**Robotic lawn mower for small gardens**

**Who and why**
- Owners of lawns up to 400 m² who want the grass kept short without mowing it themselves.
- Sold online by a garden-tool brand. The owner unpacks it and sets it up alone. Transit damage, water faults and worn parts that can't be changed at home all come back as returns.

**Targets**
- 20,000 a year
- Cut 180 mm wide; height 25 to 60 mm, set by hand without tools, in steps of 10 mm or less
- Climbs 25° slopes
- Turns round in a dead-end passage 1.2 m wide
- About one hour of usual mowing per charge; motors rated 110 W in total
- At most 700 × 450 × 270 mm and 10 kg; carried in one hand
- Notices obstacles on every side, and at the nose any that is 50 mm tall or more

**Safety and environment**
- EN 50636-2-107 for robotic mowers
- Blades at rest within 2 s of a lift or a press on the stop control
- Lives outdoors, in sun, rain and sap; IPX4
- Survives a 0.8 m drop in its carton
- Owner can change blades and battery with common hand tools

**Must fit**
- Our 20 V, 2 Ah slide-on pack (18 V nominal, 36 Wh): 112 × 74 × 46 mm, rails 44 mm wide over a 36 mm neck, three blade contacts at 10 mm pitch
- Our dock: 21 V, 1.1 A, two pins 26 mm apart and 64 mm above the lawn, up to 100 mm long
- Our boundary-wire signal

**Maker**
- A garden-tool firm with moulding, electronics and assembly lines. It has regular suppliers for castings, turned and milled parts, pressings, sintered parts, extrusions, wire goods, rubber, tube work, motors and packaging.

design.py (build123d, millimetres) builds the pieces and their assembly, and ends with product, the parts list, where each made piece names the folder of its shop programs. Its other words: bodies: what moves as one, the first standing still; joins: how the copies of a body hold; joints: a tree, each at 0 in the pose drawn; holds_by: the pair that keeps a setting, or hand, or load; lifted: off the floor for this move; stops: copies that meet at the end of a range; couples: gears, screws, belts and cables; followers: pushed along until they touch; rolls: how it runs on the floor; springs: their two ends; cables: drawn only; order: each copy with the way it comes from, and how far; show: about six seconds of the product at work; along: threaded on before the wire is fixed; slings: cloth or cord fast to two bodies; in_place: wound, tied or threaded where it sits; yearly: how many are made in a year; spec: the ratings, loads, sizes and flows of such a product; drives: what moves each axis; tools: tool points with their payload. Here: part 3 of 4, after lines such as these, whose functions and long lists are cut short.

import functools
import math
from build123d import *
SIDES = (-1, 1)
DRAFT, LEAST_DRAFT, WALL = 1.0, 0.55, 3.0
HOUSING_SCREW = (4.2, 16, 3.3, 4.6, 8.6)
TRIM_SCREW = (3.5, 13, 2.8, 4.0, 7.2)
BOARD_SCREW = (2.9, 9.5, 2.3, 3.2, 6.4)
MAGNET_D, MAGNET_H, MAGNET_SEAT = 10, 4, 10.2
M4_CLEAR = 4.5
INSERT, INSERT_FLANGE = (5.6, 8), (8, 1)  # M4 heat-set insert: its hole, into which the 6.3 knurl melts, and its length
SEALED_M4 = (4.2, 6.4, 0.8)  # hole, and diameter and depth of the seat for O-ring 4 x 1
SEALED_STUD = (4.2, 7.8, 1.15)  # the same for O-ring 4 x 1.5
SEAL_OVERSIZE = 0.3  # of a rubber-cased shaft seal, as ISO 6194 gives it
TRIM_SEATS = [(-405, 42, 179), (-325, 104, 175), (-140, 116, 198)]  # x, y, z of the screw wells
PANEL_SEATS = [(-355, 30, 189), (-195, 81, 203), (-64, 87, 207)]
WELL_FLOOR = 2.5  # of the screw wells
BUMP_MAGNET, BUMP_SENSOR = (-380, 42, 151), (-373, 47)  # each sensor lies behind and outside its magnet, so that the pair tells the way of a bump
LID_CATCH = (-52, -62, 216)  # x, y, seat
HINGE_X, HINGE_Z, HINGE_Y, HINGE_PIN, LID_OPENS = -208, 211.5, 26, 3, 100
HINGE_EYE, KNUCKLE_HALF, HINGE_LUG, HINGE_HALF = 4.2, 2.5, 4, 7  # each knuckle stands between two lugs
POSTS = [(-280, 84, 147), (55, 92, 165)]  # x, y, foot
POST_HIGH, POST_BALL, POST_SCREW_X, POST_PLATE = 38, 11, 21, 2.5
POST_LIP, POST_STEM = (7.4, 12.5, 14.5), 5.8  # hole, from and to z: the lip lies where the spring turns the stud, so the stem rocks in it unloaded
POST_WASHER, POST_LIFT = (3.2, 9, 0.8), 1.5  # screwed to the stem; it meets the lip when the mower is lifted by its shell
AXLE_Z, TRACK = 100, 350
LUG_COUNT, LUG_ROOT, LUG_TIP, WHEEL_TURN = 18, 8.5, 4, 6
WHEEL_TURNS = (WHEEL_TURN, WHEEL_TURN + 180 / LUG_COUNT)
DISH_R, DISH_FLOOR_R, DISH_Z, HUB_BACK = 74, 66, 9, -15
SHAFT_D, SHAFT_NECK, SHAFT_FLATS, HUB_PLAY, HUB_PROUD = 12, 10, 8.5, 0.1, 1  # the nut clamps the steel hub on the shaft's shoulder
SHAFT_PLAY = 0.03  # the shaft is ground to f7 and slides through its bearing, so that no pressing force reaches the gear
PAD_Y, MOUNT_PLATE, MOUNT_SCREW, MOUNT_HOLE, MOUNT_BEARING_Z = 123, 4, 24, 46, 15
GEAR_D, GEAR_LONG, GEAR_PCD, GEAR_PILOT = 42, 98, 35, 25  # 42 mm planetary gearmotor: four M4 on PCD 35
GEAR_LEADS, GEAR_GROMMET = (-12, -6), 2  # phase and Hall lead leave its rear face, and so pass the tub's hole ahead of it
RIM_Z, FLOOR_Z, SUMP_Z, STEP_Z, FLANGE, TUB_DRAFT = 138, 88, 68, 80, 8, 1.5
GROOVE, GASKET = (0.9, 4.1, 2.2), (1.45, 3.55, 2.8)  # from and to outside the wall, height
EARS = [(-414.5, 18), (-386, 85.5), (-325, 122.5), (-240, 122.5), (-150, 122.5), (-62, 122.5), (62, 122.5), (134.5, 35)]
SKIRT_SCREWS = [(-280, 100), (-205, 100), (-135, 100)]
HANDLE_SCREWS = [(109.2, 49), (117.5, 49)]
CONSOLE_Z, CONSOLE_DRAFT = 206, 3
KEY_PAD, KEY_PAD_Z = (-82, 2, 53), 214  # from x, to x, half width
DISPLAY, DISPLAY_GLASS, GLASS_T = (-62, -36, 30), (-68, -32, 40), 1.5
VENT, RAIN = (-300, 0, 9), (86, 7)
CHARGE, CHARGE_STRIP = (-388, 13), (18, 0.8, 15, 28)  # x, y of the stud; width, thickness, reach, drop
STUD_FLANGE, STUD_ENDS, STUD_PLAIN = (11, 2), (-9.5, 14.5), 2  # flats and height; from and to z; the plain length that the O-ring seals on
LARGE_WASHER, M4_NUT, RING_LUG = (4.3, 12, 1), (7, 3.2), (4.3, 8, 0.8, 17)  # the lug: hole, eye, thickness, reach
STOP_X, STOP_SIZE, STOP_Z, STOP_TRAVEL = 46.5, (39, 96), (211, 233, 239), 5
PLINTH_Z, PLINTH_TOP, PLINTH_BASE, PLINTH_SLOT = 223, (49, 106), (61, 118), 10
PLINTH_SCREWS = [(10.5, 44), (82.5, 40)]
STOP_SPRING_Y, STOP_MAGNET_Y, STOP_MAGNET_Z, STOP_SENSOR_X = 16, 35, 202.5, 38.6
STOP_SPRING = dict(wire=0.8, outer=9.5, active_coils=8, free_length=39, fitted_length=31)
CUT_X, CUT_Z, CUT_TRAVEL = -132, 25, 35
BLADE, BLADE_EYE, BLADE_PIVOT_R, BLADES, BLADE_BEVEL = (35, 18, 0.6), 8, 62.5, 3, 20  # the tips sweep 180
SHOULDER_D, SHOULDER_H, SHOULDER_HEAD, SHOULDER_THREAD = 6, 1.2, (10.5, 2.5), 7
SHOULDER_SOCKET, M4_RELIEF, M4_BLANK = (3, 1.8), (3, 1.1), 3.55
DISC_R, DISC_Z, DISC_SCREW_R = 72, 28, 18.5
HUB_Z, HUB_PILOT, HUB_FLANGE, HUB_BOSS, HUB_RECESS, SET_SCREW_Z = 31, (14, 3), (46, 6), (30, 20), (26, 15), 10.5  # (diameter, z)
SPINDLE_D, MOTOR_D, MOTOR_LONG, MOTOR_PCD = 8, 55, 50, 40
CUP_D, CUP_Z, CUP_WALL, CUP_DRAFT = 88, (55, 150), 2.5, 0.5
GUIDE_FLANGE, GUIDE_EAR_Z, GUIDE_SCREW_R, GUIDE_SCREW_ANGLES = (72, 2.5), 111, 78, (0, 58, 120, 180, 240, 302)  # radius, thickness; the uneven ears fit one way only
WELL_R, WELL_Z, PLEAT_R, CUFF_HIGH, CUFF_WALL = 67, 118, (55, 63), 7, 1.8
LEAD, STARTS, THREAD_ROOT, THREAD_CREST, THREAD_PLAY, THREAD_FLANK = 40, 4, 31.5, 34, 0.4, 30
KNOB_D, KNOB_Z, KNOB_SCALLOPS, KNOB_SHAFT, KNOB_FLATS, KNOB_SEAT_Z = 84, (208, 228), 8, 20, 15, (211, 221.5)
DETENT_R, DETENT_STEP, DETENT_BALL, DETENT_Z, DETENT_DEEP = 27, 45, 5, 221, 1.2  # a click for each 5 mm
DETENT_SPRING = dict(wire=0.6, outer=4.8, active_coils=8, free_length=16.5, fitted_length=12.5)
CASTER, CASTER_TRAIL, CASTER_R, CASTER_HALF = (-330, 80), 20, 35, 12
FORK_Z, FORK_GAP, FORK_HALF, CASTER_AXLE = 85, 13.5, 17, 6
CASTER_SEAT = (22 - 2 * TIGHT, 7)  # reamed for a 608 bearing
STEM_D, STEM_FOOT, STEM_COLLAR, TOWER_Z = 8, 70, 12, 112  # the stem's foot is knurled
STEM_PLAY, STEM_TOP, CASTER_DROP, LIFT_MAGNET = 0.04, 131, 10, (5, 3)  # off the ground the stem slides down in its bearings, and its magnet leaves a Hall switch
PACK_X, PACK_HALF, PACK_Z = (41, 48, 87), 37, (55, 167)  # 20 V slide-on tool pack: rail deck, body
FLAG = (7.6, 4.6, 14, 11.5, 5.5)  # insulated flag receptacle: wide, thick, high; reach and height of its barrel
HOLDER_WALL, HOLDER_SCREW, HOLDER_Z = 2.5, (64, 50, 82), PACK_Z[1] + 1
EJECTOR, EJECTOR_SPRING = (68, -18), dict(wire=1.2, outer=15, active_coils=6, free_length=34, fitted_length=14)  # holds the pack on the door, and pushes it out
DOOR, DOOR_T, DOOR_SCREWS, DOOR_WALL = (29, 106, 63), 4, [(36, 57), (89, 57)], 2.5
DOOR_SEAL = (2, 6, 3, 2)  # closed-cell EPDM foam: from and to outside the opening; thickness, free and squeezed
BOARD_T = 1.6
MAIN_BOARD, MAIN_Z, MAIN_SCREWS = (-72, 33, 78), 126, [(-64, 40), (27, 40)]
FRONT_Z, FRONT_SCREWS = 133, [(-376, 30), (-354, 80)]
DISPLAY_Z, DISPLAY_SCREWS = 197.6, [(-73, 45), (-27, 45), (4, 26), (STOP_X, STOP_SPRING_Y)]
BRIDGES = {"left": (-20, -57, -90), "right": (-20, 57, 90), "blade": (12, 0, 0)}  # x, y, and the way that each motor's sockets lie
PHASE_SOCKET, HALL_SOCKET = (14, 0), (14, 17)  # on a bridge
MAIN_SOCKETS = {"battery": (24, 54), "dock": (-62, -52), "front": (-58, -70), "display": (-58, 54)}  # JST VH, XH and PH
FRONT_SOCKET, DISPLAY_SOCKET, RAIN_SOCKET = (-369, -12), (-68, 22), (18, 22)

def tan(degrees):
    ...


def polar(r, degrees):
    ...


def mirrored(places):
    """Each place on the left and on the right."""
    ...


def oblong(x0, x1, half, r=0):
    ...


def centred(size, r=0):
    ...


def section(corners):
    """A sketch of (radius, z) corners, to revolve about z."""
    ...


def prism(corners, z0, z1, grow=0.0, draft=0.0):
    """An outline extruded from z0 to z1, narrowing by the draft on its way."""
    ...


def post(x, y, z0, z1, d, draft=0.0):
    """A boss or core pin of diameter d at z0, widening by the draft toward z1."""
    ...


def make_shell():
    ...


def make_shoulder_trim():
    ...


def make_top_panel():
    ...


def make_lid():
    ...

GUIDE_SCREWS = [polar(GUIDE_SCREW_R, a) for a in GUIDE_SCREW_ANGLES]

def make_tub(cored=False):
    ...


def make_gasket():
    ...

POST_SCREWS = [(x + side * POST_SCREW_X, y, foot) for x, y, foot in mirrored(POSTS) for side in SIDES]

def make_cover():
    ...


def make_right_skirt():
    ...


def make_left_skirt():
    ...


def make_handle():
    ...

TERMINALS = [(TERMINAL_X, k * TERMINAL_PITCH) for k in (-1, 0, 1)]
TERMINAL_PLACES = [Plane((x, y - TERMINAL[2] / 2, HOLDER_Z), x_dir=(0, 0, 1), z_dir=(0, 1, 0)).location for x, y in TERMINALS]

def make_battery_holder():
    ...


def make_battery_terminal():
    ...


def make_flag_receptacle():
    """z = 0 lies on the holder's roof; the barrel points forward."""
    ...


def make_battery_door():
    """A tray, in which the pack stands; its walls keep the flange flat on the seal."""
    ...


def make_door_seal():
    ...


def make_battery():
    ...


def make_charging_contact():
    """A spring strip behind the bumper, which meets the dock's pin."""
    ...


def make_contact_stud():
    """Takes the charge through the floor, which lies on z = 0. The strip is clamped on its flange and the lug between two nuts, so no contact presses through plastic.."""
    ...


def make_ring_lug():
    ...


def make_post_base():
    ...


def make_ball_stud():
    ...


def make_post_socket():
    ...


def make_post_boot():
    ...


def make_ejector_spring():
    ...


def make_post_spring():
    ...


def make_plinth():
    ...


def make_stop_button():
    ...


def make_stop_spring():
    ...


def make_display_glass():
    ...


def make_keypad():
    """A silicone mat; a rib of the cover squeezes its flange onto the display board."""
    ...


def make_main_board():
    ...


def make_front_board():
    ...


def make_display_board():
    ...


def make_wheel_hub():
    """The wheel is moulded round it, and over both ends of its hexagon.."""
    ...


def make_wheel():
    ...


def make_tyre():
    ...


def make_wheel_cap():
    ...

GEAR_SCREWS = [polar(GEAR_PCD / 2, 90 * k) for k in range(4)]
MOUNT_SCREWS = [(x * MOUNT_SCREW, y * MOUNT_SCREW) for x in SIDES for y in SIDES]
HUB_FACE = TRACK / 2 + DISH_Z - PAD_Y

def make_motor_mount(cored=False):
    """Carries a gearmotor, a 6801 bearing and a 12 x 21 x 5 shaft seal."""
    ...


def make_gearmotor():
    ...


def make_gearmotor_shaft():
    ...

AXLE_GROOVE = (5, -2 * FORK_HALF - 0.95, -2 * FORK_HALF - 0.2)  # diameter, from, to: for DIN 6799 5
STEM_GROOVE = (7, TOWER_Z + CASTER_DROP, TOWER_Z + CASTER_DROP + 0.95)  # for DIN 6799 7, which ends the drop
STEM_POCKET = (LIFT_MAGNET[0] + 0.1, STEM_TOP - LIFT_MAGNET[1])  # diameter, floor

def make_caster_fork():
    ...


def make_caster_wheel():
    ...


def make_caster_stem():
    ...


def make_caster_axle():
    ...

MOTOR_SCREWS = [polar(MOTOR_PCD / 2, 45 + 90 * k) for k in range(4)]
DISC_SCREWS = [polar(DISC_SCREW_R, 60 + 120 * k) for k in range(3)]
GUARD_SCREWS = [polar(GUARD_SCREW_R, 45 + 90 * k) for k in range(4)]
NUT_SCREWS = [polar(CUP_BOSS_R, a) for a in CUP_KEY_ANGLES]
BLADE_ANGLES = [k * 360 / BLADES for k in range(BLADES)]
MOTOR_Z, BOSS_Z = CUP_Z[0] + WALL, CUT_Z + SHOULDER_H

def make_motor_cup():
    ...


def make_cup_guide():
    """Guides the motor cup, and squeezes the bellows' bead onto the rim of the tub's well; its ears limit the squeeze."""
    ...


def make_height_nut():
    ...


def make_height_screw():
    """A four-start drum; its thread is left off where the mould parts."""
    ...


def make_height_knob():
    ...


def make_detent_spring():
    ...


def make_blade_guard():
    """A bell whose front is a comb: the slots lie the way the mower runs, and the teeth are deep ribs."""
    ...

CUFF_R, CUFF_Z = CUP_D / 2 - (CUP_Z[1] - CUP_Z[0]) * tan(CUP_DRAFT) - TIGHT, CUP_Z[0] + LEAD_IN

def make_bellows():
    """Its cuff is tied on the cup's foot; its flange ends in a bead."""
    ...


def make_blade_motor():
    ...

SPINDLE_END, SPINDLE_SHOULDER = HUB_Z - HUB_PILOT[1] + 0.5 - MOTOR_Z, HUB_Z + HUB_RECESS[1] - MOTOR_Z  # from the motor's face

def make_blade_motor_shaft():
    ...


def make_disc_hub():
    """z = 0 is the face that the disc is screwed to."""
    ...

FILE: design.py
def make_cutting_disc():
    z0, z1, pivots = DISC_Z, DISC_Z + WALL, [polar(BLADE_PIVOT_R, a) for a in BLADE_ANGLES]
    bore = HUB_PILOT[0] / 2 + 0.05
    with BuildPart() as disc:
        revolve(section([(bore, z0), (DISC_R, z0), (DISC_R - 0.2, z1 + 3), (DISC_R - 2.4, z1 + 3), (DISC_R - 2.6, z1, 1), (bore + 0.5, z1), (bore, z1 - 0.5)]), Axis.Z)
        with PolarLocations(0, 2 * BLADES):
            add(prism(oblong(HUB_FLANGE[0] / 2 + 2, DISC_R - 1, 1), z1 - 1, z1 + 2.5, 0, DRAFT))
        add([post(x, y, end, z0 + 1, 2 * INSERT[0], DRAFT) for x, y in pivots for end in (BOSS_Z, BOSS_Z + INSERT[1])])
        add([post(x, y, BOSS_Z, BOSS_Z + INSERT[1], INSERT[0]) for x, y in pivots] + [post(x, y, z0, z1, M4_CLEAR) for x, y in DISC_SCREWS], mode=Mode.SUBTRACT)
    return disc.part


def blade_outline():
    return oblong(-BLADE_EYE, BLADE[0] - BLADE_EYE, BLADE[1] / 2, 0.5)


def make_blade():
    """The usual 35 x 18 razor blade of robot mowers, with both long edges ground; its eye is the origin."""
    long, wide, t = BLADE
    with BuildPart() as blade:
        add(prism(blade_outline(), 0, t))
        add(post(0, 0, 0, t, SHOULDER_D + 0.3), mode=Mode.SUBTRACT)
        for side in SIDES:
            bevel = [(side * wide / 2, 0), (side * wide / 2, t), (side * (wide / 2 - t / tan(BLADE_BEVEL)), t)]
            add(Plane.YZ * prism(bevel, -long, long), mode=Mode.SUBTRACT)
    return blade.part


def make_blade_screw():
    """z = 0 is the face on which the blade lies."""
    (head, high), (neck, relief), top = SHOULDER_HEAD, M4_RELIEF, SHOULDER_H + SHOULDER_THREAD
    with BuildPart() as screw:
        revolve(section([(0, -high), (head / 2 - 1, -high), (head / 2, 1 - high), (head / 2, 0), (SHOULDER_D / 2, 0), (SHOULDER_D / 2, SHOULDER_H), (neck / 2, SHOULDER_H),
                         (neck / 2, SHOULDER_H + relief), (2, SHOULDER_H + relief), (2, top), (0, top)]), Axis.Z)  # M4
        with BuildSketch(Plane.XY.offset(-high)):
            RegularPolygon(SHOULDER_SOCKET[0] / 2, 6, major_radius=False)
        extrude(amount=SHOULDER_SOCKET[1], mode=Mode.SUBTRACT)
    return screw.part


# ================================================================ standard parts
def make_tapping_screw(d, length, *_):
    head, high = 1.9 * d, 0.83 * d
    with BuildPart() as screw:
        revolve(section([(0, -length), (0.1 * d, -length), (d / 2, 0.8 * d - length), (d / 2, 0), (head / 2, 0), (head / 2, 0.48 * d), (0.62 * d, high), (0, high)]), Axis.Z)
        add([Rot(Z=a) * prism(centred((d, 0.25 * d)), high, 0.4 * high) for a in (0, 90)], mode=Mode.SUBTRACT)
    return screw.part


def make_button_screw(d, length):
    head, high = 1.9 * d, 0.55 * d
    with BuildPart() as screw:
        revolve(section([(0, -length), (0.39 * d, -length), (d / 2, 0.12 * d - length), (d / 2, 0), (head / 2, 0), (head / 2, 0.15 * high), (0.86 * d, 0.4 * high), (0.39 * d, high), (0, high)]), Axis.Z)
        with BuildSketch(Plane.XY.offset(high)):
            RegularPolygon(0.31 * d, 6, major_radius=False)
        extrude(amount=-0.6 * high, mode=Mode.SUBTRACT)
    return screw.part


def make_set_screw(d, length):
    with BuildPart() as screw:
        revolve(section([(0, -length), (0.39 * d, -length), (d / 2, 0.12 * d - length), (d / 2, 0), (0, 0)]), Axis.Z)
        with BuildSketch():
            RegularPolygon(d / 4, 6, major_radius=False)
        extrude(amount=-0.58 * d, mode=Mode.SUBTRACT)
    return screw.part


def make_nut(d, flats, high, collar=0.0):
    with BuildPart() as nut:
        with BuildSketch():
            RegularPolygon(flats / 2, 6, major_radius=False)
        extrude(amount=high)
        if collar:
            add(post(0, 0, high, high + collar, flats - 0.8, -20))
        add(post(0, 0, 0, high + collar, d), mode=Mode.SUBTRACT)
    return nut.part


def make_ring(bore, outside, high, z=0.0):
    """Washers, seals, bearing rings, spacers; with no bore, magnets and pins."""
    with BuildPart() as ring:
        revolve(section([(bore / 2, z), (outside / 2, z), (outside / 2, z + high), (bore / 2, z + high)]), Axis.Z)
    return ring.part


def make_insert(flange=False):
    """A heat-set insert as it lies melted into its hole, from z = 0 up."""
    with BuildPart() as insert:
        add(make_ring(4, *INSERT))
        if flange:
            add(make_ring(4, *INSERT_FLANGE, INSERT[1]))
    return insert.part


def make_e_clip(groove, outside, t):
    with BuildPart() as clip:
        add(make_ring(groove, outside, t))
        add(prism(oblong(0, outside, 0.42 * groove), 0, t), mode=Mode.SUBTRACT)
    return clip.part


def make_o_ring(bore, cord):
    with BuildPart() as ring:
        Torus((bore + cord) / 2, cord / 2)
    return ring.part


def make_ball(d):
    with BuildPart() as ball:
        Sphere(d / 2)
    return ball.part


def make_cable_tie(r):
    with BuildPart() as tie:
        add(make_ring(2 * r, 2 * r + 2.4, 3.6))
        add(prism(oblong(r + 0.4, r + 4.4, 3), -0.6, 4.2))
    return tie.part


def make_vent():
    with BuildPart() as vent:
        revolve(section([(0, 4), (7, 4, 1.5), (7, 0.4), (6.4, 0.4), (6.4, 1.15), (VENT[2] / 2, 1.15), (VENT[2] / 2, -WALL), (VENT[2] / 2 + 0.3, -WALL), (VENT[2] / 2 - 0.5, -6), (2.5, -6), (2.5, 2), (0, 2)]), Axis.Z)
    return vent.part


# ================================================================ assembly
FLIP = Rot(X=180)
WHEELS = [Pos(0, side * TRACK / 2, AXLE_Z) * Rot(X=-90 * side) * Rot(Z=turn) for side, turn in zip(SIDES, WHEEL_TURNS)]
MOUNTS = [Pos(0, side * PAD_Y, AXLE_Z) * Rot(X=-90 * side) for side in SIDES]
SHAFTS = [wheel * Pos(Z=PAD_Y - TRACK / 2) for wheel in WHEELS]
CASTERS = [Pos(x, y) for x, y in mirrored([CASTER])]
CASTER_AXLES = [caster * Pos(CASTER_TRAIL, 0, CASTER_R) * Rot(X=-90 * side) for caster, side in zip(CASTERS, SIDES)]
CASTER_BEARINGS = [caster * Pos(Z=z) for caster in CASTERS for z in (FLOOR_Z, TOWER_Z - CASTER_SEAT[1])]
CUTTER = Pos(X=CUT_X)
PIVOTS = [CUTTER * Rot(Z=a) * Pos(BLADE_PIVOT_R, 0, CUT_Z) for a in BLADE_ANGLES]
POST_FEET = [Pos(*place) for place in mirrored(POSTS)]
STEM_END = POST_LIP[1] - POST_LIFT
STRIP_Z, STUD_NUT_Z = FLOOR_Z - STUD_FLANGE[1], FLOOR_Z + WALL + LARGE_WASHER[2]
LUG_Z = STUD_NUT_Z + M4_NUT[1]


def from_above(places, z, origin=Pos()):
    return [origin * Pos(p[0], p[1], z) for p in places]


def from_below(places, z, origin=Pos()):
    return [origin * Pos(p[0], p[1], z) * FLIP for p in places]


if __name__ == "__main__":
    housing_screw, trim_screw, board_screw = (make_tapping_screw(*size) for size in (HOUSING_SCREW, TRIM_SCREW, BOARD_SCREW))
    m4_screw, magnet, hinge_pin = make_button_screw(4, 10), make_ring(0, MAGNET_D, MAGNET_H), make_ring(0, HINGE_PIN, 2 * HINGE_HALF)
    wheel, wheel_hub, tyre, cap, mount = make_wheel(), make_wheel_hub(), make_tyre(), make_wheel_cap(), make_motor_mount()
    gearmotor, gearmotor_shaft = make_gearmotor(), make_gearmotor_shaft()
    wheel_inner, wheel_outer, wheel_seal = make_ring(12, 14.9, 5), make_ring(15.4, 21, 5), make_ring(SHAFT_D - SHAFT_PLAY, 21 + SEAL_OVERSIZE, 5)
    wheel_washer, wheel_nut, mount_ring = make_ring(8.4, 16, 1.6), make_nut(8, 13, 6.8, 2.4), make_o_ring(48, 2)
    fork, caster_wheel, stem, caster_axle = make_caster_fork(), make_caster_wheel(), make_caster_stem(), make_caster_axle()
    caster_inner, caster_outer, lift_magnet = make_ring(8, 12.5, 7), make_ring(13.2, 22, 7), make_ring(0, *LIFT_MAGNET)
    caster_spacer = make_ring(8.1, 11, TOWER_Z - FLOOR_Z - 2 * CASTER_SEAT[1])
    stem_clip, axle_clip = make_e_clip(7, 14, 0.9), make_e_clip(5, 11, 0.7)
    blade, blade_screw, blade_insert, short_screw = make_blade(), make_blade_screw(), make_insert(flange=True), make_button_screw(4, 8)
    door_insert, door_screw, flag, post_washer = make_insert(), make_button_screw(4, 12), make_flag_receptacle(), make_ring(*POST_WASHER)
    post_base, post_spring, stud, boot, socket = make_post_base(), make_post_spring(), make_ball_stud(), make_post_boot(), make_post_socket()
    terminal, contact, m4_nut, stop_spring = make_battery_terminal(), make_charging_contact(), make_nut(4, *M4_NUT, 1.8), make_stop_spring()
    contact_stud, plain_nut, large_washer, lug = make_contact_stud(), make_nut(4, *M4_NUT), make_ring(*LARGE_WASHER), make_ring_lug()
    screw_ring, ring_z, stud_ring = make_o_ring(4, 1), SEALED_M4[2] / 2, make_o_ring(4, 1.5)
    assembly = Compound(children=[
        Location((0, 0, 0)) * make_tub(),  # Tub-1
        Location((0, 0, RIM_Z - GROOVE[2])) * make_gasket(),  # Gasket-1
        Location((0, 0, 0)) * make_cover(),  # Cover-1
        *[place * housing_screw for place in from_above(mirrored(EARS), RIM_Z + WALL)],  # Cover screw
        Location((0, 0, 0)) * make_left_skirt(),  # Left skirt-1
        Location((0, 0, 0)) * make_right_skirt(),  # Right skirt-1
        *[place * housing_screw for place in from_below(mirrored(SKIRT_SCREWS), FLOOR_Z - WALL)],  # Skirt screw
        Location((0, 0, 0)) * make_handle(),  # Handle-1
        *[place * housing_screw for place in from_below(mirrored(HANDLE_SCREWS), STEP_Z - WALL)],  # Handle screw
        Location((VENT[0], VENT[1], POSTS[0][2])) * make_vent(),  # Vent-1
        Location((VENT[0], VENT[1], POSTS[0][2] + 0.575)) * make_o_ring(VENT[2], 1.5),  # Vent seal-1
        Location((0, 0, 0)) * make_shell(),  # Shell-1
        Location((0, 0, 0)) * make_shoulder_trim(),  # Shoulder trim-1
        Location((0, 0, 0)) * make_top_panel(),  # Top panel-1
        *[Pos(x, y, z - WELL_FLOOR) * FLIP * trim_screw for x, y, z in mirrored(TRIM_SEATS + PANEL_SEATS)],  # Trim screw
        *[Pos(*place) * magnet for place in mirrored([BUMP_MAGNET])],  # Bump magnet
        *[foot * post_base for foot in POST_FEET],  # Post base
        *[foot * Pos(Z=POST_PLATE) * post_spring for foot in POST_FEET],  # Post spring
        *[foot * stud for foot in POST_FEET],  # Ball stud
        *[foot * Pos(Z=STEM_END) * FLIP * post_washer for foot in POST_FEET],  # Post washer
        *[foot * Pos(Z=STEM_END - POST_WASHER[2]) * FLIP * board_screw for foot in POST_FEET],  # Stud screw
        *[foot * boot for foot in POST_FEET],  # Post boot
        *[foot * Pos(Z=POST_HIGH) * socket for foot in POST_FEET],  # Post socket
        *[Pos(x, y, z + POST_PLATE) * trim_screw for x, y, z in POST_SCREWS],  # Post screw
        Location((0, 0, 0)) * make_lid(),  # Lid-1
        *[Pos(HINGE_X, side * (HINGE_Y - HINGE_HALF), HINGE_Z) * Rot(X=-90 * side) * hinge_pin for side in SIDES],  # Hinge pin
        *[Pos(*LID_CATCH) * Pos(Z=z) * magnet for z in (-MAGNET_H, 2)],  # Catch magnet
        Location((0, 0, 0)) * make_plinth(),  # Plinth-1
        *[place * trim_screw for place in from_above(mirrored(PLINTH_SCREWS), CONSOLE_Z + 2.5)],  # Plinth screw
        Location((STOP_X, 0, 0)) * make_stop_button(),  # Stop button-1
        *[Pos(STOP_X - MAGNET_H / 2, side * STOP_MAGNET_Y, STOP_MAGNET_Z) * Rot(Y=90) * magnet for side in SIDES],  # Stop magnet
        *[Pos(STOP_X, side * STOP_SPRING_Y, CONSOLE_Z) * stop_spring for side in SIDES],  # Stop spring
        Location((0, 0, KEY_PAD_Z - GLASS_T)) * make_display_glass(),  # Display glass-1
        Location((0, 0, 0)) * make_keypad(),  # Keypad-1
        Location((0, 0, DISPLAY_Z)) * make_display_board(),  # Display board-1
        *[place * board_screw for place in from_below(mirrored(DISPLAY_SCREWS), DISPLAY_Z)],  # Display screw
        Location((0, 0, MAIN_Z)) * make_main_board(),  # Main board-1
        Location((0, 0, FRONT_Z)) * make_front_board(),  # Front board-1
        *[place * board_screw for place in from_above(mirrored(MAIN_SCREWS), MAIN_Z + BOARD_T) + from_above(mirrored(FRONT_SCREWS), FRONT_Z + BOARD_T)],  # Board screw
        *[place * short_screw for place in from_above(mirrored([RAIN]), CONSOLE_Z - 1)],  # Rain electrode
        *[place * screw_ring for place in from_above(mirrored([RAIN]), CONSOLE_Z - 1 - ring_z)],  # Electrode seal
        *[place * m4_nut for place in from_below(mirrored([RAIN]), CONSOLE_Z - WALL)],  # Electrode nut
        *[place * contact_stud for place in from_above(mirrored([CHARGE]), FLOOR_Z)],  # Contact stud
        *[place * stud_ring for place in from_above(mirrored([CHARGE]), FLOOR_Z + SEALED_STUD[2] / 2)],  # Contact seal
        *[place * large_washer for place in from_above(mirrored([CHARGE]), FLOOR_Z + WALL)],  # Stud washer
        *[place * plain_nut for place in from_above(mirrored([CHARGE]), STUD_NUT_Z)],  # Stud nut
        *[place * lug for place in from_above(mirrored([CHARGE]), LUG_Z)],  # Ring lug
        *[place * m4_nut for place in from_above(mirrored([CHARGE]), LUG_Z + RING_LUG[2])],  # Lug nut
        *[place * contact for place in from_above(mirrored([CHARGE]), STRIP_Z)],  # Charging contact
        *[place * m4_nut for place in from_below(mirrored([CHARGE]), STRIP_Z - CHARGE_STRIP[1])],  # Contact nut
        Location((0, 0, 0)) * make_battery_holder(),  # Battery holder-1
        *[place * trim_screw for place in from_above(mirrored([HOLDER_SCREW]), HOLDER_SCREW[2] + HOLDER_WALL)],  # Holder screw

        *[place * terminal for place in TERMINAL_PLACES],  # Battery terminal
        *[place * flag for place in from_above(TERMINALS, HOLDER_Z + HOLDER_WALL)],  # Flag receptacle
        Location((*EJECTOR, PACK_Z[1])) * make_ejector_spring(),  # Ejector spring-1
        Location((0, 0, 0)) * make_battery(),  # Battery-1
        Location((0, 0, SUMP_Z - DOOR_SEAL[3])) * make_door_seal(),  # Door seal-1
        Location((0, 0, 0)) * make_battery_door(),  # Battery door-1
        *[place * door_insert for place in from_above(mirrored(DOOR_SCREWS), SUMP_Z)],  # Door insert
        *[place * door_screw for place in from_below(mirrored(DOOR_SCREWS), SUMP_Z - DOOR_T)],  # Door screw
        *[place * mount for place in MOUNTS],  # Motor mount
        *[place * Pos(Z=0.75) * mount_ring for place in MOUNTS],  # Mount seal
        *[place * housing_screw for origin in MOUNTS for place in from_above(MOUNT_SCREWS, MOUNT_PLATE, origin)],  # Mount screw
        *[place * screw_ring for origin in MOUNTS for place in from_above(GEAR_SCREWS, ring_z, origin)],  # Gearmotor seal
        *[place * gearmotor for place in MOUNTS],  # Gearmotor
        *[place * gearmotor_shaft for place in SHAFTS],  # Gearmotor shaft
        *[place * m4_screw for origin in MOUNTS for place in from_above(GEAR_SCREWS, MOUNT_PLATE, origin)],  # Gearmotor screw
        *[place * Pos(Z=MOUNT_BEARING_Z) * wheel_outer for place in MOUNTS],  # Wheel bearing outer
        *[place * Pos(Z=MOUNT_BEARING_Z) * wheel_inner for place in MOUNTS],  # Wheel bearing inner
        *[place * Pos(Z=MOUNT_BEARING_Z + 5.3) * wheel_seal for place in MOUNTS],  # Wheel shaft seal
        *[place * wheel_hub for place in WHEELS],  # Wheel hub
        *[place * wheel for place in WHEELS],  # Wheel
        *[place * Rot(Z=-WHEEL_TURN) * tyre for place in WHEELS],  # Tyre
        *[place * Pos(Z=DISH_Z) * wheel_washer for place in WHEELS],  # Wheel washer
        *[place * Pos(Z=DISH_Z + 1.6) * wheel_nut for place in WHEELS],  # Wheel nut
        *[place * cap for place in WHEELS],  # Wheel cap
        *[place * caster_outer for place in CASTER_BEARINGS],  # Caster bearing outer
        *[place * caster_inner for place in CASTER_BEARINGS],  # Caster bearing inner
        *[place * Pos(Z=FLOOR_Z + CASTER_SEAT[1]) * caster_spacer for place in CASTERS],  # Bearing spacer
        *[place * fork for place in CASTERS],  # Caster fork
        *[place * stem for place in CASTERS],  # Caster stem
        *[place * Pos(Z=STEM_POCKET[1]) * lift_magnet for place in CASTERS],  # Lift magnet
        *[place * Pos(Z=STEM_GROOVE[1] + 0.02) * stem_clip for place in CASTERS],  # Stem clip
        *[place * caster_wheel for place in CASTER_AXLES],  # Caster wheel
        *[place * Pos(Z=FORK_HALF) * caster_axle for place in CASTER_AXLES],  # Caster axle
        *[place * Pos(Z=FORK_HALF + AXLE_GROOVE[1] + 0.02) * axle_clip for place in CASTER_AXLES],  # Axle clip
        CUTTER * make_motor_cup(),  # Motor cup-1
        CUTTER * Pos(Z=CUP_Z[0] - 7) * make_ring(10, 18 + SEAL_OVERSIZE, 4),  # Spindle seal-1
        *[place * screw_ring for place in from_above(MOTOR_SCREWS, MOTOR_Z - ring_z, CUTTER)],  # Blade motor seal
        CUTTER * Pos(Z=MOTOR_Z) * make_blade_motor(),  # Blade motor-1
        CUTTER * Pos(Z=MOTOR_Z) * make_blade_motor_shaft(),  # Blade motor shaft-1
        *[place * m4_screw for place in from_below(MOTOR_SCREWS, CUP_Z[0], CUTTER)],  # Blade motor screw
        CUTTER * make_bellows(),  # Bellows-1
        CUTTER * Pos(Z=CUFF_Z + 0.5) * Rot(Z=90) * make_cable_tie(CUFF_R + CUFF_WALL - 0.2),  # Bellows tie-1
        CUTTER * make_cup_guide(),  # Cup guide-1
        *[place * trim_screw for place in from_above(GUIDE_SCREWS, GUIDE_EAR_Z + WALL, CUTTER)],  # Guide screw
        CUTTER * make_blade_guard(),  # Blade guard-1
        *[place * trim_screw for place in from_below(GUARD_SCREWS, CUP_Z[0] - WALL, CUTTER)],  # Guard screw
        CUTTER * Pos(Z=HUB_Z) * make_disc_hub(),  # Disc hub-1
        CUTTER * Pos(SPINDLE_D / 2 + 9.5, 0, HUB_Z + SET_SCREW_Z) * Rot(Y=90) * make_set_screw(4, 10),  # Hub set screw-1
        CUTTER * make_cutting_disc(),  # Cutting disc-1
        *[place * short_screw for place in from_below(DISC_SCREWS, DISC_Z, CUTTER)],  # Disc screw
        CUTTER * Pos(Z=DISC_Z - 1) * large_washer,  # Spindle washer-1
        CUTTER * Pos(Z=DISC_Z - 1) * FLIP * m4_screw,  # Spindle screw-1
        *[place * Pos(Z=SHOULDER_H) * blade_insert for place in PIVOTS],  # Blade insert
        *[place * blade for place in PIVOTS],  # Blade
        *[place * blade_screw for place in PIVOTS],  # Blade screw
        CUTTER * make_height_nut(),  # Height nut-1
        *[place * trim_screw for place in from_above(NUT_SCREWS, CUP_Z[1] + WALL, CUTTER)],  # Nut screw
        CUTTER * make_height_screw(),  # Height screw-1
        CUTTER * Pos(Z=CONSOLE_Z - 1.35) * make_o_ring(17, 2),  # Knob seal-1
        CUTTER * make_height_knob(),  # Height knob-1
        CUTTER * Pos(Z=KNOB_SEAT_Z[1] + 2.5) * trim_screw,  # Knob screw-1
        CUTTER * Pos(-DETENT_R, 0, CONSOLE_Z) * make_detent_spring(),  # Detent spring-1
        CUTTER * Pos(-DETENT_R, 0, DETENT_Z) * make_ball(DETENT_BALL),  # Detent ball-1
    ])


# ================================================================ product
RED, BLACK, GREY, MASK = "#d21f30 plastic", "#1b1b1d plastic", "#4a4b4e plastic", "#1c6b3a plastic"
UP, DOWN, FORE, AFT = [0, 0, 1], [0, 0, -1], [-1, 0, 0], [1, 0, 0]
KNOB_TURNS = 360 * CUT_TRAVEL / LEAD


def made(name, material, finish, **more):
    return {name: {"folder": name.lower().replace(" ", "_"), "material": material, "finish": finish, **more}}


def bought(what, *names, **more):
    return {name: {"bought": what, **more} for name in names}


def tapping(size, *names):
    return bought(f"TAPPING {size[0]}x{size[1]}", *names, finish="stainless steel")


def tapped(places, z0, z1, male=False, d=4, pitch=0.7):
    return [{"male": male, "d": d, "pitch": pitch, "from": [x, y, z0], "to": [x, y, z1]} for x, y in places]


def copies(name, count, first=1):
    return [f"{name}-{k}" for k in range(first, first + count)]


def pairs(a, b, count, how):
    """Joins each copy of a to the same copy of b, or to b itself if that is one copy."""
    return [[one, b if "-" in b else f"{b}-{k}", how] for k, one in enumerate(copies(a, count), 1)]


def put(what, way, travel, **more):
    return {"put": what if isinstance(what, list) else [what], "from": way, "travel": travel, **more}


def group(name, first, *steps):
    return {"group": name, "steps": [{"put": first if isinstance(first, list) else [first]}, *steps]}


def caster_steps(k, side):
    lower, upper = ([f"Caster bearing {ring}-{n}" for ring in ("outer", "inner")] for n in (2 * k - 1, 2 * k))
    return [put(lower, DOWN, 35), put(f"Bearing spacer-{k}", UP, 35), put(upper, UP, 35),
            group(f"caster {k}", f"Caster fork-{k}", put(f"Caster stem-{k}", UP, 20), put(f"Lift magnet-{k}", UP, 8), put(f"Caster wheel-{k}", DOWN, 60),
                  put(f"Caster axle-{k}", [0, side, 0], 42), put(f"Axle clip-{k}", FORE, 14)),
            put(f"@caster {k}", DOWN, 65), put(f"Stem clip-{k}", FORE, 16)]


def drive_steps(k, side):
    out, inward = [0, side, 0], [0, -side, 0]
    return [group(f"drive {k}", f"Motor mount-{k}", put([f"Wheel bearing outer-{k}", f"Wheel bearing inner-{k}"], out, 20),
                  put([f"Mount seal-{k}", *copies("Gearmotor seal", 4, 4 * k - 3)], inward, 10),
                  put([f"Gearmotor-{k}", f"Gearmotor shaft-{k}"], inward, 85),
                  put(copies("Gearmotor screw", 4, 4 * k - 3), out, 40), put(f"Wheel shaft seal-{k}", out, 60)),
            put(f"@drive {k}", out, 120), put(copies("Mount screw", 4, 4 * k - 3), out, 40)]


def post_steps(k):
    return [group(f"post {k}", f"Post base-{k}", put(f"Post spring-{k}", UP, 15), put(f"Post boot-{k}", UP, 30), put(f"Ball stud-{k}", UP, 30),
                  put(f"Post washer-{k}", DOWN, 15), put(f"Stud screw-{k}", DOWN, 25)),
            put(f"@post {k}", UP, 10)]


def wheel_steps(k, side):
    out = [0, side, 0]
    return [group(f"wheel {k}", f"Wheel hub-{k}", put(f"Wheel-{k}", out, 30), put(f"Tyre-{k}", out, 55)),
            put(f"@wheel {k}", out, 55), put(f"Wheel washer-{k}", out, 20), put(f"Wheel nut-{k}", out, 20), put(f"Wheel cap-{k}", out, 40)]


LEFT_RIGHT = list(zip((1, 2), SIDES, ("left", "right")))
GEARMOTOR = "brushless planetary gear motor 42 mm, 18 V 25 W, 169:1, 35 rpm, 4.5 N m, with Hall sensors"
BLADE_MOTOR = "brushless motor 55 mm, 18 V 60 W, 3100 rpm, with Hall sensors and two ball bearings"
CASTER_BEARING = "sealed ball bearing 608-2RS, 8 x 22 x 7"


def lead(d, colour, *points, on_carrier=0):
    """A cable through (place, direction); its first points may ride on the cutter's carrier."""
    through = [["carrier" if k < on_carrier else "chassis", list(place), list(Vector(way).normalized())] for k, (place, way) in enumerate(points)]
    return {"d": d, "finish": f"{colour} rubber", "through": through}


def plug(x, y, rise=12):
    """The last run of a cable, down into its socket on the main board."""
    return ((x, y, SOCKET_TOP + rise), DOWN), ((x, y, SOCKET_TOP), DOWN)


def bridge_socket(name, socket):
    x, y, turn = BRIDGES[name]
    return tuple((Pos(x, y) * Rot(Z=turn) * Pos(*socket)).position)[:2]


def wheel_lead(name, side, socket, d, colour, from_x, run_x, bow):
    """From the gearmotor's rear face, back under the main board, and round its edge."""
    (x, y), out, edge = bridge_socket(name, socket), [0, side, 0], side * (MAIN_BOARD[2] + bow)
    rear, bend = PAD_Y - GEAR_LONG - GEAR_GROMMET, (from_x - run_x) / 2
    return lead(d, colour, ((from_x, side * rear, AXLE_Z), [0, -side, 0]), ((from_x - bend, side * (rear - bend), AXLE_Z), FORE), ((run_x, side * rear, AXLE_Z), out), ((run_x, side * 80, AXLE_Z + 4), out),
                ((run_x + (x - run_x) / 5, edge, MAIN_Z), [(x - run_x) / 60, 0, 1]), (((run_x + x) / 2, edge, SOCKET_TOP + 10), [(x - run_x) / 60, 0, 1]),
                ((x - (x - run_x) / 6, (edge + y) / 2, SOCKET_TOP + bow + 3), [(x - run_x) / 50, -side, 0]), *plug(x, y, 10))


def blade_lead(socket, d, colour, y):
    """Up between the height screw and the cup, out through the notch, and in a slack bow to the board."""
    r, bend, top = CUP_D / 2 - 5.7, 12, CUP_Z[1] - 5.5
    x1, y1 = bridge_socket("blade", socket)
    return lead(d, colour, ((CUT_X + r - bend, y, MOTOR_Z + 38), AFT), ((CUT_X + r, y, MOTOR_Z + 38 + bend), UP), ((CUT_X + r, y, top - bend), UP), ((CUT_X + r + bend, y, top), AFT),
                ((-15, (y + y1) / 2, 176), [1, y1 / 80, 0]), *plug(x1, y1), on_carrier=4)


def battery_lead(k, d, colour):
    (x, y), (x1, y1), z = TERMINALS[k + 1], MAIN_SOCKETS["battery"], HOLDER_Z + HOLDER_WALL + FLAG[2] - FLAG[4] / 2
    return lead(d, colour, ((x - FLAG[3], y, z), FORE), ((x1 - 7 + 4 * k, y + 16 - 4 * k, z - 2), [0, 1, -0.1]), ((x1 - 3 + 2 * k, y1 - 16 + 4 * k, z - 6 + 4 * k), [0.2, 1, -0.2]), *plug(x1, y1 + 4 * k, 26))


def dock_lead(side, colour):
    (x, y), (x1, y1) = CHARGE, MAIN_SOCKETS["dock"]
    return lead(2, colour, ((x + RING_LUG[3], side * y, LUG_Z + 1.6), AFT), ((-310, side * 2 - 22, 105), [1, -0.4, 0]), ((CUT_X - 30, side * 1.5 - 92, 112), [1, 0, 0.1]),
                ((x1 - 20, y1 - 10 + 1.5 * side, 148 + side), [1, 0.6, 0.3]), *plug(x1 + 1.25 * side, y1, 6))


def rain_lead(side):
    (x, y), (x1, y1) = RAIN, RAIN_SOCKET
    return lead(1.6, "blue", ((x - 1, side * y, CONSOLE_Z - 7), FORE), ((52, 17 + side, 190), [-1, 0.1, -0.1]), ((x1 + 8, y1 + side, 186), [-1, 0.1, 0]), ((x1, y1 + side, DISPLAY_Z - 3), UP))


SOCKET_TOP = MAIN_Z + BOARD_T + 4
# Rails: 18 V (21 V full) from the pack through a 10 A fuse, 6.3 A at the drives' rating; from it, behind the power key's switch,
#   5 V 0.3 A (Hall sensors, display, buzzer), 3.3 V 0.1 A (controller, front board) and 12 V 20 mA for the gates.
# Wheel motors (1.5 A, 2.4 A peak) and blade motor (3.3 A, 6 A peak): a three-phase bridge each, with a phase lead (JST VH) and a Hall lead (JST PH).
#   The bridges brake by shorting the windings.
# Stop button: two Hall switches on the display board, held on by the magnets at rest (24 mT; 12 needed) and let go within 2.5 of the 5 mm.
#   A press, a lost magnet or a broken wire on either one takes the gate supply from the high sides of all three bridges.
#   The low sides can still brake, and the controller stays stopped until a key starts it again.
# Lift: a Hall switch over each caster's stem (49 mT; 21 needed) lets go within 5 of the 10 mm of drop; a broken wire reads as a lift. A tail raised by the handle leaves both casters down, and trips neither.
#   Both dropped, or one for half a second, brakes the blades. So does the tilt sensor from 30 degrees, or when the tail rises while the wheels' current falls to idle.
# Bump: two linear Hall sensors (5.5 mT at rest) both rise on a hit from ahead (7.1 at 3 mm), both fall on one from behind, and part on one from the side.
# Display lead: display, keys, stop channels, rain electrodes; its loop lets the cover stand 250 off. Front lead: boundary coils, bump sensors, lift switches.
# Dock: 21 V 1.1 A from the two contacts, through a 2 A fuse: by a diode to the logic, which so wakes with a flat pack, and by a switch to the pack.
#   The pack's thermistor is its middle terminal.
# The keyed plugs at the boards and the ring lugs under the rain electrodes' nuts are left off
CABLES = [
    battery_lead(1, 3, "red"), battery_lead(0, 1.6, "white"), battery_lead(-1, 3, "black"),
    *[wheel_lead(name, side, PHASE_SOCKET, 4, "black", GEAR_LEADS[0], -37, 21) for _, side, name in LEFT_RIGHT],
    *[wheel_lead(name, side, HALL_SOCKET, 3, "grey", GEAR_LEADS[1], -43, 25) for _, side, name in LEFT_RIGHT],
    blade_lead(PHASE_SOCKET, 3.6, "black", -2), blade_lead(HALL_SOCKET, 3, "grey", 2),
    dock_lead(-1, "red"), dock_lead(1, "black"), rain_lead(-1), rain_lead(1),
    lead(4, "grey", ((FRONT_SOCKET[0] + 2, FRONT_SOCKET[1], FRONT_Z + BOARD_T + 2.5), AFT), ((-350, FRONT_SOCKET[1], FRONT_Z + BOARD_T + 2.5), AFT), ((-240, -58, 126), [1, -0.45, 0]),
         ((CUT_X, -82, 137), [1, 0, 0.2]), ((MAIN_SOCKETS["front"][0] - 18, MAIN_SOCKETS["front"][1] - 4, 154), [1, 0.2, 0.1]), *plug(*MAIN_SOCKETS["front"], 6)),
    lead(4, "grey", ((*DISPLAY_SOCKET, DISPLAY_Z - 3), DOWN), ((*DISPLAY_SOCKET, DISPLAY_Z - 9), DOWN), ((-74, 44, 160), [-0.5, 0.6, -0.6]), ((-115, 68, 148), FORE), ((-190, 70, 148), FORE),
         ((-204, 84, 148), [0, 1, 0]), ((-190, 98, 148), AFT), ((-110, 96, 150), [1, -0.1, 0]), ((-70, 68, 157), [0.7, -0.7, 0]), *plug(*MAIN_SOCKETS["display"], 8)),
]

product = {
    "name": "Robotic lawn mower, 20 V, 180 mm cut",
    "yearly": 20000,
    "pieces": {
        **made("Shell", "ASA", RED), **made("Top panel", "ASA", RED), **made("Shoulder trim", "ASA", GREY), **made("Lid", "PC", "clear"),
        **made("Tub", "PP-GF30", BLACK), **made("Cover", "ASA", BLACK), **made("Gasket", "silicone", "white rubber"),
        **made("Left skirt", "PP", BLACK), **made("Right skirt", "PP", BLACK), **made("Handle", "PP-GF30", BLACK),
        **made("Plinth", "ASA", BLACK), **made("Stop button", "ASA", RED), **made("Stop spring", "stainless steel 304", "stainless steel"),
        **made("Display glass", "PC", "clear"), **made("Keypad", "silicone", "#1d5a3c rubber"),
        **made("Main board", "FR4", MASK), **made("Front board", "FR4", MASK), **made("Display board", "FR4", MASK),
        **made("Post base", "acetal (POM)", BLACK), **made("Post spring", "stainless steel 304", "stainless steel"), **made("Ball stud", "acetal (POM)", "white plastic"),
        **made("Post boot", "rubber EPDM", "black rubber"), **made("Post socket", "rubber EPDM", "black rubber"),
        **made("Battery holder", "PC-ABS V0", BLACK), **made("Battery terminal", "brass C260", "tin"), **made("Battery door", "PP-GF30", BLACK),
        **made("Ejector spring", "stainless steel 304", "stainless steel"),
        **made("Door seal", "foam", "black rubber"), **made("Charging contact", "stainless spring steel 301", "stainless steel"),
        **made("Contact stud", "brass C260", "nickel", threads=tapped([(0, 0)], STUD_ENDS[0], -STUD_FLANGE[1] - 0.7, male=True) + tapped([(0, 0)], STUD_PLAIN, STUD_ENDS[1], male=True)),
        **made("Wheel hub", "sintered stainless steel", "stainless steel"), **made("Cup guide", "PP-GF30", BLACK),
        **made("Motor mount", "PA6-GF30", BLACK), **made("Wheel", "PP-GF30", BLACK), **made("Tyre", "TPE", "black rubber"), **made("Wheel cap", "ASA", RED),
        **made("Caster fork", "PA6-GF30", BLACK), **made("Caster wheel", "PA6", BLACK),
        **made("Caster stem", "stainless steel 304", "stainless steel"), **made("Caster axle", "stainless steel 304", "stainless steel"),
        **made("Motor cup", "PA6-GF30", BLACK), **made("Height nut", "PA6-GF30", BLACK), **made("Height screw", "acetal (POM)", "white plastic"),
        **made("Height knob", "ASA", RED), **made("Detent spring", "stainless steel 304", "stainless steel"),
        **made("Bellows", "rubber EPDM", "black rubber"), **made("Blade guard", "PP-GF30", BLACK), **made("Cutting disc", "PA6-GF30", BLACK),
        **made("Disc hub", "aluminium 6061-T6", "anodised aluminium", threads=tapped(DISC_SCREWS, 0, HUB_FLANGE[1]) + [
            {"male": False, "d": 4, "pitch": 0.7, "from": [HUB_BOSS[0] / 2, 0, SET_SCREW_Z], "to": [SPINDLE_D / 2, 0, SET_SCREW_Z]}]),
        **made("Blade", "stainless steel 420", "stainless steel"),
        **made("Blade screw", "stainless steel 304", "stainless steel", threads=tapped([(0, 0)], SHOULDER_H + M4_RELIEF[1], SHOULDER_H + SHOULDER_THREAD, male=True)),
        # The motors are catalogue types whose shaft ends are cut to order
        **bought(GEARMOTOR, "Gearmotor", finish="steel", material="steel", grams=560, threads=tapped(GEAR_SCREWS, 0, -9)),
        **bought(GEARMOTOR, "Gearmotor shaft", finish="steel", material="steel", grams=75, threads=tapped([(0, 0)], HUB_FACE - HUB_PROUD, HUB_FACE + 13, True, 8, 1.25)),
        **bought(BLADE_MOTOR, "Blade motor", finish="aluminium", material="steel", grams=450, threads=tapped(MOTOR_SCREWS, 0, 8)),
        **bought(BLADE_MOTOR, "Blade motor shaft", finish="steel", material="steel", grams=40, threads=tapped([(0, 0)], SPINDLE_END, SPINDLE_END + 11)),
        **bought("lithium-ion slide-on battery pack 20 V 2 Ah (five 18650 cells, 18 V nominal) with protection board and thermistor", "Battery", finish=BLACK, material="ABS", grams=390),
        **bought("BEARING 6801", "Wheel bearing outer", "Wheel bearing inner"),
        **bought(CASTER_BEARING, "Caster bearing outer", finish="steel", material="steel", grams=9), **bought(CASTER_BEARING, "Caster bearing inner", finish="steel", material="steel", grams=3),
        **bought("608 bearing spacer 8.1 x 11 x 10", "Bearing spacer", finish="aluminium", material="aluminium 6061-T6", grams=1.2),
        **bought("cable tie 3.6 x 370, UV-stable", "Bellows tie", finish=BLACK, material="PA6", grams=1.6),
        **bought("insulated flag receptacle 4.8 x 0.8", "Flag receptacle", finish="white plastic", material="brass C260", grams=1),
        **bought("crimp ring terminal M4, 0.5 to 1.5 mm2", "Ring lug", finish="tin", material="copper", grams=0.7),
        **bought("radial shaft seal 12 x 21 x 5 NBR", "Wheel shaft seal", finish="black rubber", material="rubber NBR", grams=3),
        **bought("radial shaft seal 10 x 18 x 4 NBR", "Spindle seal", finish="black rubber", material="rubber NBR", grams=2),
        **bought("snap-in membrane vent for a 9 mm hole, IP67", "Vent", finish=BLACK, material="PA6", grams=1),
        **bought("ORING 48x2", "Mount seal"), **bought("ORING 17x2", "Knob seal"),
        **bought("ORING 4x1", "Electrode seal", "Gearmotor seal", "Blade motor seal"), **bought("ORING 4x1.5", "Contact seal"),
        **bought(f"ORING {VENT[2]}x1.5", "Vent seal"), **bought(f"BALL {DETENT_BALL}", "Detent ball", finish="stainless steel"),
        **bought(f"MAGNET {MAGNET_D}x{MAGNET_H}", "Bump magnet", "Catch magnet", "Stop magnet"), **bought("MAGNET {}x{}".format(*LIFT_MAGNET), "Lift magnet"),
        **bought(f"half-length grooved pin ISO 8741 {HINGE_PIN} x {2 * HINGE_HALF}", "Hinge pin", finish="stainless steel", material="stainless steel 304", grams=0.8),
        **bought("DIN6799 7", "Stem clip", finish="stainless steel"), **bought("DIN6799 5", "Axle clip", finish="stainless steel"),
        **bought("brass heat-set insert M4 x 8, knurl 6.3, for a 5.6 hole", "Door insert", finish="brass", material="brass C360", grams=1.1, threads=tapped([(0, 0)], 0, INSERT[1])),
        **bought("flanged brass heat-set insert M4 x 9, knurl 6.3, flange 8, for a 5.6 hole", "Blade insert", finish="brass", material="brass C360", grams=1.4,
                 threads=tapped([(0, 0)], 0, INSERT[1] + INSERT_FLANGE[1])),
        **bought("ISO7089 M8", "Wheel washer", finish="stainless steel"), **bought("ISO7040 M8", "Wheel nut", finish="stainless steel"),
        **bought("large washer ISO 7093 M4, 4.3 x 12 x 1", "Spindle washer", "Stud washer", finish="stainless steel", material="stainless steel 304", grams=0.8),
        **bought("large washer ISO 7093 M3, 3.2 x 9 x 0.8", "Post washer", finish="stainless steel", material="stainless steel 304", grams=0.35),
        # Blade, disc, spindle, set and motor screws come with a thread-locking patch
        **bought("ISO7380 M4x10", "Gearmotor screw", "Blade motor screw", "Spindle screw", finish="stainless steel"), **bought("ISO7380 M4x12", "Door screw", finish="stainless steel"),
        **bought("ISO7380 M4x8", "Disc screw", "Rain electrode", finish="stainless steel"), **bought("ISO4026 M4x10", "Hub set screw", finish="stainless steel"),
        **bought("ISO10511 M4", "Contact nut", "Lug nut", "Electrode nut", finish="stainless steel"), **bought("ISO4032 M4", "Stud nut", finish="stainless steel"),
        **tapping(HOUSING_SCREW, "Cover screw", "Skirt screw", "Handle screw", "Mount screw"),
        **tapping(TRIM_SCREW, "Trim screw", "Post screw", "Plinth screw", "Holder screw", "Guide screw", "Guard screw", "Nut screw", "Knob screw"),
        **tapping(BOARD_SCREW, "Display screw", "Board screw", "Stud screw"),
    },
    "bodies": {
        "chassis": ["Tub-1"],
        **{f"{name} wheel": [f"{piece}-{k}" for piece in ("Wheel", "Wheel hub", "Tyre", "Wheel cap", "Wheel washer", "Wheel nut", "Gearmotor shaft", "Wheel bearing inner")] for k, _, name in LEFT_RIGHT},
        **{f"{name} swivel": [*copies("Caster bearing inner", 2, 2 * k - 1), f"Bearing spacer-{k}"] for k, _, name in LEFT_RIGHT},
        **{f"{name} fork": [f"{piece}-{k}" for piece in ("Caster fork", "Caster stem", "Lift magnet", "Stem clip", "Caster axle", "Axle clip")] for k, _, name in LEFT_RIGHT},
        **{f"{name} caster": [f"Caster wheel-{k}"] for k, _, name in LEFT_RIGHT},
        "carrier": ["Motor cup-1", "Spindle seal-1", "Blade motor-1", "Blade guard-1", "Bellows-1", "Bellows tie-1", "Height nut-1",
                    *copies("Blade motor seal", 4), *copies("Blade motor screw", 4), *copies("Guard screw", 4), *copies("Nut screw", 3)],
        "spindle": ["Blade motor shaft-1", "Disc hub-1", "Hub set screw-1", "Cutting disc-1", "Spindle washer-1", "Spindle screw-1", *copies("Disc screw", 3), *copies("Blade insert", BLADES), *copies("Blade screw", BLADES)],
        **{f"blade {k}": [name] for k, name in enumerate(copies("Blade", BLADES), 1)},
        "knob": ["Height screw-1", "Knob seal-1", "Height knob-1", "Knob screw-1"],
        "detent": ["Detent ball-1"],
        "lid": ["Lid-1", "Catch magnet-2"],
        "button": ["Stop button-1", *copies("Stop magnet", 2)],
    },
    "joins": [
        *pairs("Wheel hub", "Wheel", 2, "overmould"), *pairs("Tyre", "Wheel", 2, "overmould"), *pairs("Wheel cap", "Wheel", 2, "snap"),
        # Each wheel bearing is pressed into its bare mount, which lies on the anvil. The shaft then slides through it,
        # and a medium-strength anaerobic retaining compound in the 0.03 of play keeps the inner ring from creeping
        *pairs("Wheel bearing outer", "Motor mount", 2, "press"), *pairs("Wheel bearing inner", "Gearmotor shaft", 2, "glue"), *pairs("Caster bearing outer", "Tub-1", 4, "press"),
        *pairs("Wheel shaft seal", "Motor mount", 2, "press"), *pairs("Caster stem", "Caster fork", 2, "press"), *pairs("Caster axle", "Caster fork", 2, "press"),
        *pairs("Stem clip", "Caster stem", 2, "snap"), *pairs("Axle clip", "Caster axle", 2, "snap"), *pairs("Lift magnet", "Caster stem", 2, "glue"),
        *pairs("Post spring", "Post base", 4, "press"), *pairs("Ball stud", "Post spring", 4, "press"),  # the end coils are sprung over spigots
        *pairs("Post boot", "Post base", 4, "press"), *pairs("Post socket", "Shell-1", 4, "press"), *pairs("Post socket", "Ball stud", 4, "snap"),
        *pairs("Bump magnet", "Shell-1", 2, "glue"), *pairs("Hinge pin", "Cover-1", 2, "press"), *pairs("Battery terminal", "Battery holder-1", 3, "overmould"),
        ["Ejector spring-1", "Battery holder-1", "press"],  # its end coil is sprung over a spigot
        *pairs("Blade insert", "Cutting disc-1", BLADES, "press"), *pairs("Door insert", "Tub-1", 4, "press"),  # knurled, and pressed in hot
        *pairs("Flag receptacle", "Battery terminal", 3, "press"),
        ["Catch magnet-1", "Cover-1", "glue"], ["Catch magnet-2", "Lid-1", "glue"], *pairs("Stop magnet", "Stop button-1", 2, "glue"),
        ["Vent-1", "Cover-1", "snap"], ["Display glass-1", "Cover-1", "glue"], ["Spindle seal-1", "Motor cup-1", "press"],
        ["Bellows-1", "Motor cup-1", "press"], ["Bellows tie-1", "Bellows-1", "clamp"],  # the cuff is stretched on, and the tie holds it
    ],
    "joints": [
        *[{"name": f"{name} wheel", "type": "hinge", "on": "chassis", "moves": f"{name} wheel", "at": [0, side * (PAD_Y + MOUNT_BEARING_Z), AXLE_Z], "axis": [0, -1, 0]} for _, side, name in LEFT_RIGHT],
        *[{"name": f"{name} swivel", "type": "hinge", "on": "chassis", "moves": f"{name} swivel", "at": [CASTER[0], side * CASTER[1], FLOOR_Z], "axis": UP} for _, side, name in LEFT_RIGHT],
        *[{"name": f"{name} drop", "type": "slide", "on": f"{name} swivel", "moves": f"{name} fork", "at": [CASTER[0], side * CASTER[1], FLOOR_Z], "axis": DOWN, "range": [0, CASTER_DROP],
           "lifted": True, "holds_by": "load"} for _, side, name in LEFT_RIGHT],
        *[{"name": f"{name} caster", "type": "hinge", "on": f"{name} fork", "moves": f"{name} caster", "at": [CASTER[0] + CASTER_TRAIL, side * CASTER[1], CASTER_R], "axis": [0, -1, 0]} for _, side, name in LEFT_RIGHT],
        {"name": "height knob", "type": "hinge", "on": "chassis", "moves": "knob", "at": [CUT_X, 0, CONSOLE_Z], "axis": DOWN, "range": [0, KNOB_TURNS], "holds_by": ["Detent ball-1", "Height knob-1"]},
        {"name": "cutting height", "type": "slide", "on": "chassis", "moves": "carrier", "at": [CUT_X, 0, WELL_Z], "axis": UP, "range": [0, CUT_TRAVEL]},
        {"name": "blade disc", "type": "hinge", "on": "carrier", "moves": "spindle", "at": [CUT_X, 0, MOTOR_Z], "axis": DOWN},
        *[{"name": f"blade {k}", "type": "hinge", "on": "spindle", "moves": f"blade {k}", "at": list(pivot.position), "axis": UP} for k, pivot in enumerate(PIVOTS, 1)],
        {"name": "detent", "type": "slide", "on": "chassis", "moves": "detent", "at": [CUT_X - DETENT_R, 0, DETENT_Z], "axis": UP, "range": [-DETENT_DEEP - 0.1, 0]},
        {"name": "lid", "type": "hinge", "on": "chassis", "moves": "lid", "at": [HINGE_X, 0, HINGE_Z], "axis": [0, -1, 0], "range": [0, LID_OPENS], "holds_by": "hand"},  # two magnets keep it shut
        {"name": "stop button", "type": "slide", "on": "chassis", "moves": "button", "at": [STOP_X, 0, PLINTH_Z], "axis": DOWN, "range": [0, STOP_TRAVEL]},
    ],
    "stops": [
        *[{"joint": f"{name} drop", "at": 0, "between": [f"Caster stem-{k}", f"Caster bearing inner-{2 * k - 1}"]} for k, _, name in LEFT_RIGHT],
        *[{"joint": f"{name} drop", "at": CASTER_DROP, "between": [f"Stem clip-{k}", f"Caster bearing inner-{2 * k}"]} for k, _, name in LEFT_RIGHT],
        *[{"joint": "height knob", "at": end, "between": ["Height knob-1", "Cover-1"]} for end in (0, KNOB_TURNS)],
        {"joint": "cutting height", "at": 0, "between": ["Motor cup-1", "Cup guide-1"]}, {"joint": "cutting height", "at": CUT_TRAVEL, "between": ["Height nut-1", "Height screw-1"]},
        {"joint": "lid", "at": 0, "between": ["Lid-1", "Cover-1"]}, {"joint": "lid", "at": LID_OPENS, "between": ["Lid-1", "Cover-1"]},
        {"joint": "stop button", "at": 0, "between": ["Stop button-1", "Plinth-1"]}, {"joint": "stop button", "at": STOP_TRAVEL, "between": ["Stop button-1", "Cover-1"]},
    ],
    "couples": [{"follows": "cutting height", "drive": "height knob", "ratio": LEAD / 360, "starts": STARTS, "between": ["Height nut-1", "Height screw-1"]}],
    "followers": [{"joint": "detent", "between": ["Detent ball-1", "Height knob-1"], "toward": 1}],
    "slings": [["Bellows-1", "chassis", "carrier"]],
    "springs": [
        *[{"copy": f"Stop spring-{k}", "from": ["chassis", [STOP_X, side * STOP_SPRING_Y, CONSOLE_Z]], "to": ["button", [STOP_X, side * STOP_SPRING_Y, CONSOLE_Z + STOP_SPRING["fitted_length"]]]} for k, side, _ in LEFT_RIGHT],
        {"copy": "Detent spring-1", "from": ["chassis", [CUT_X - DETENT_R, 0, CONSOLE_Z]], "to": ["detent", [CUT_X - DETENT_R, 0, CONSOLE_Z + DETENT_SPRING["fitted_length"]]]},
    ],
    "rolls": {"along": FORE, "wheels": [[f"{name} wheel", f"Tyre-{k}"] for k, _, name in LEFT_RIGHT] + [[f"{name} caster", f"Caster wheel-{k}"] for k, _, name in LEFT_RIGHT]},
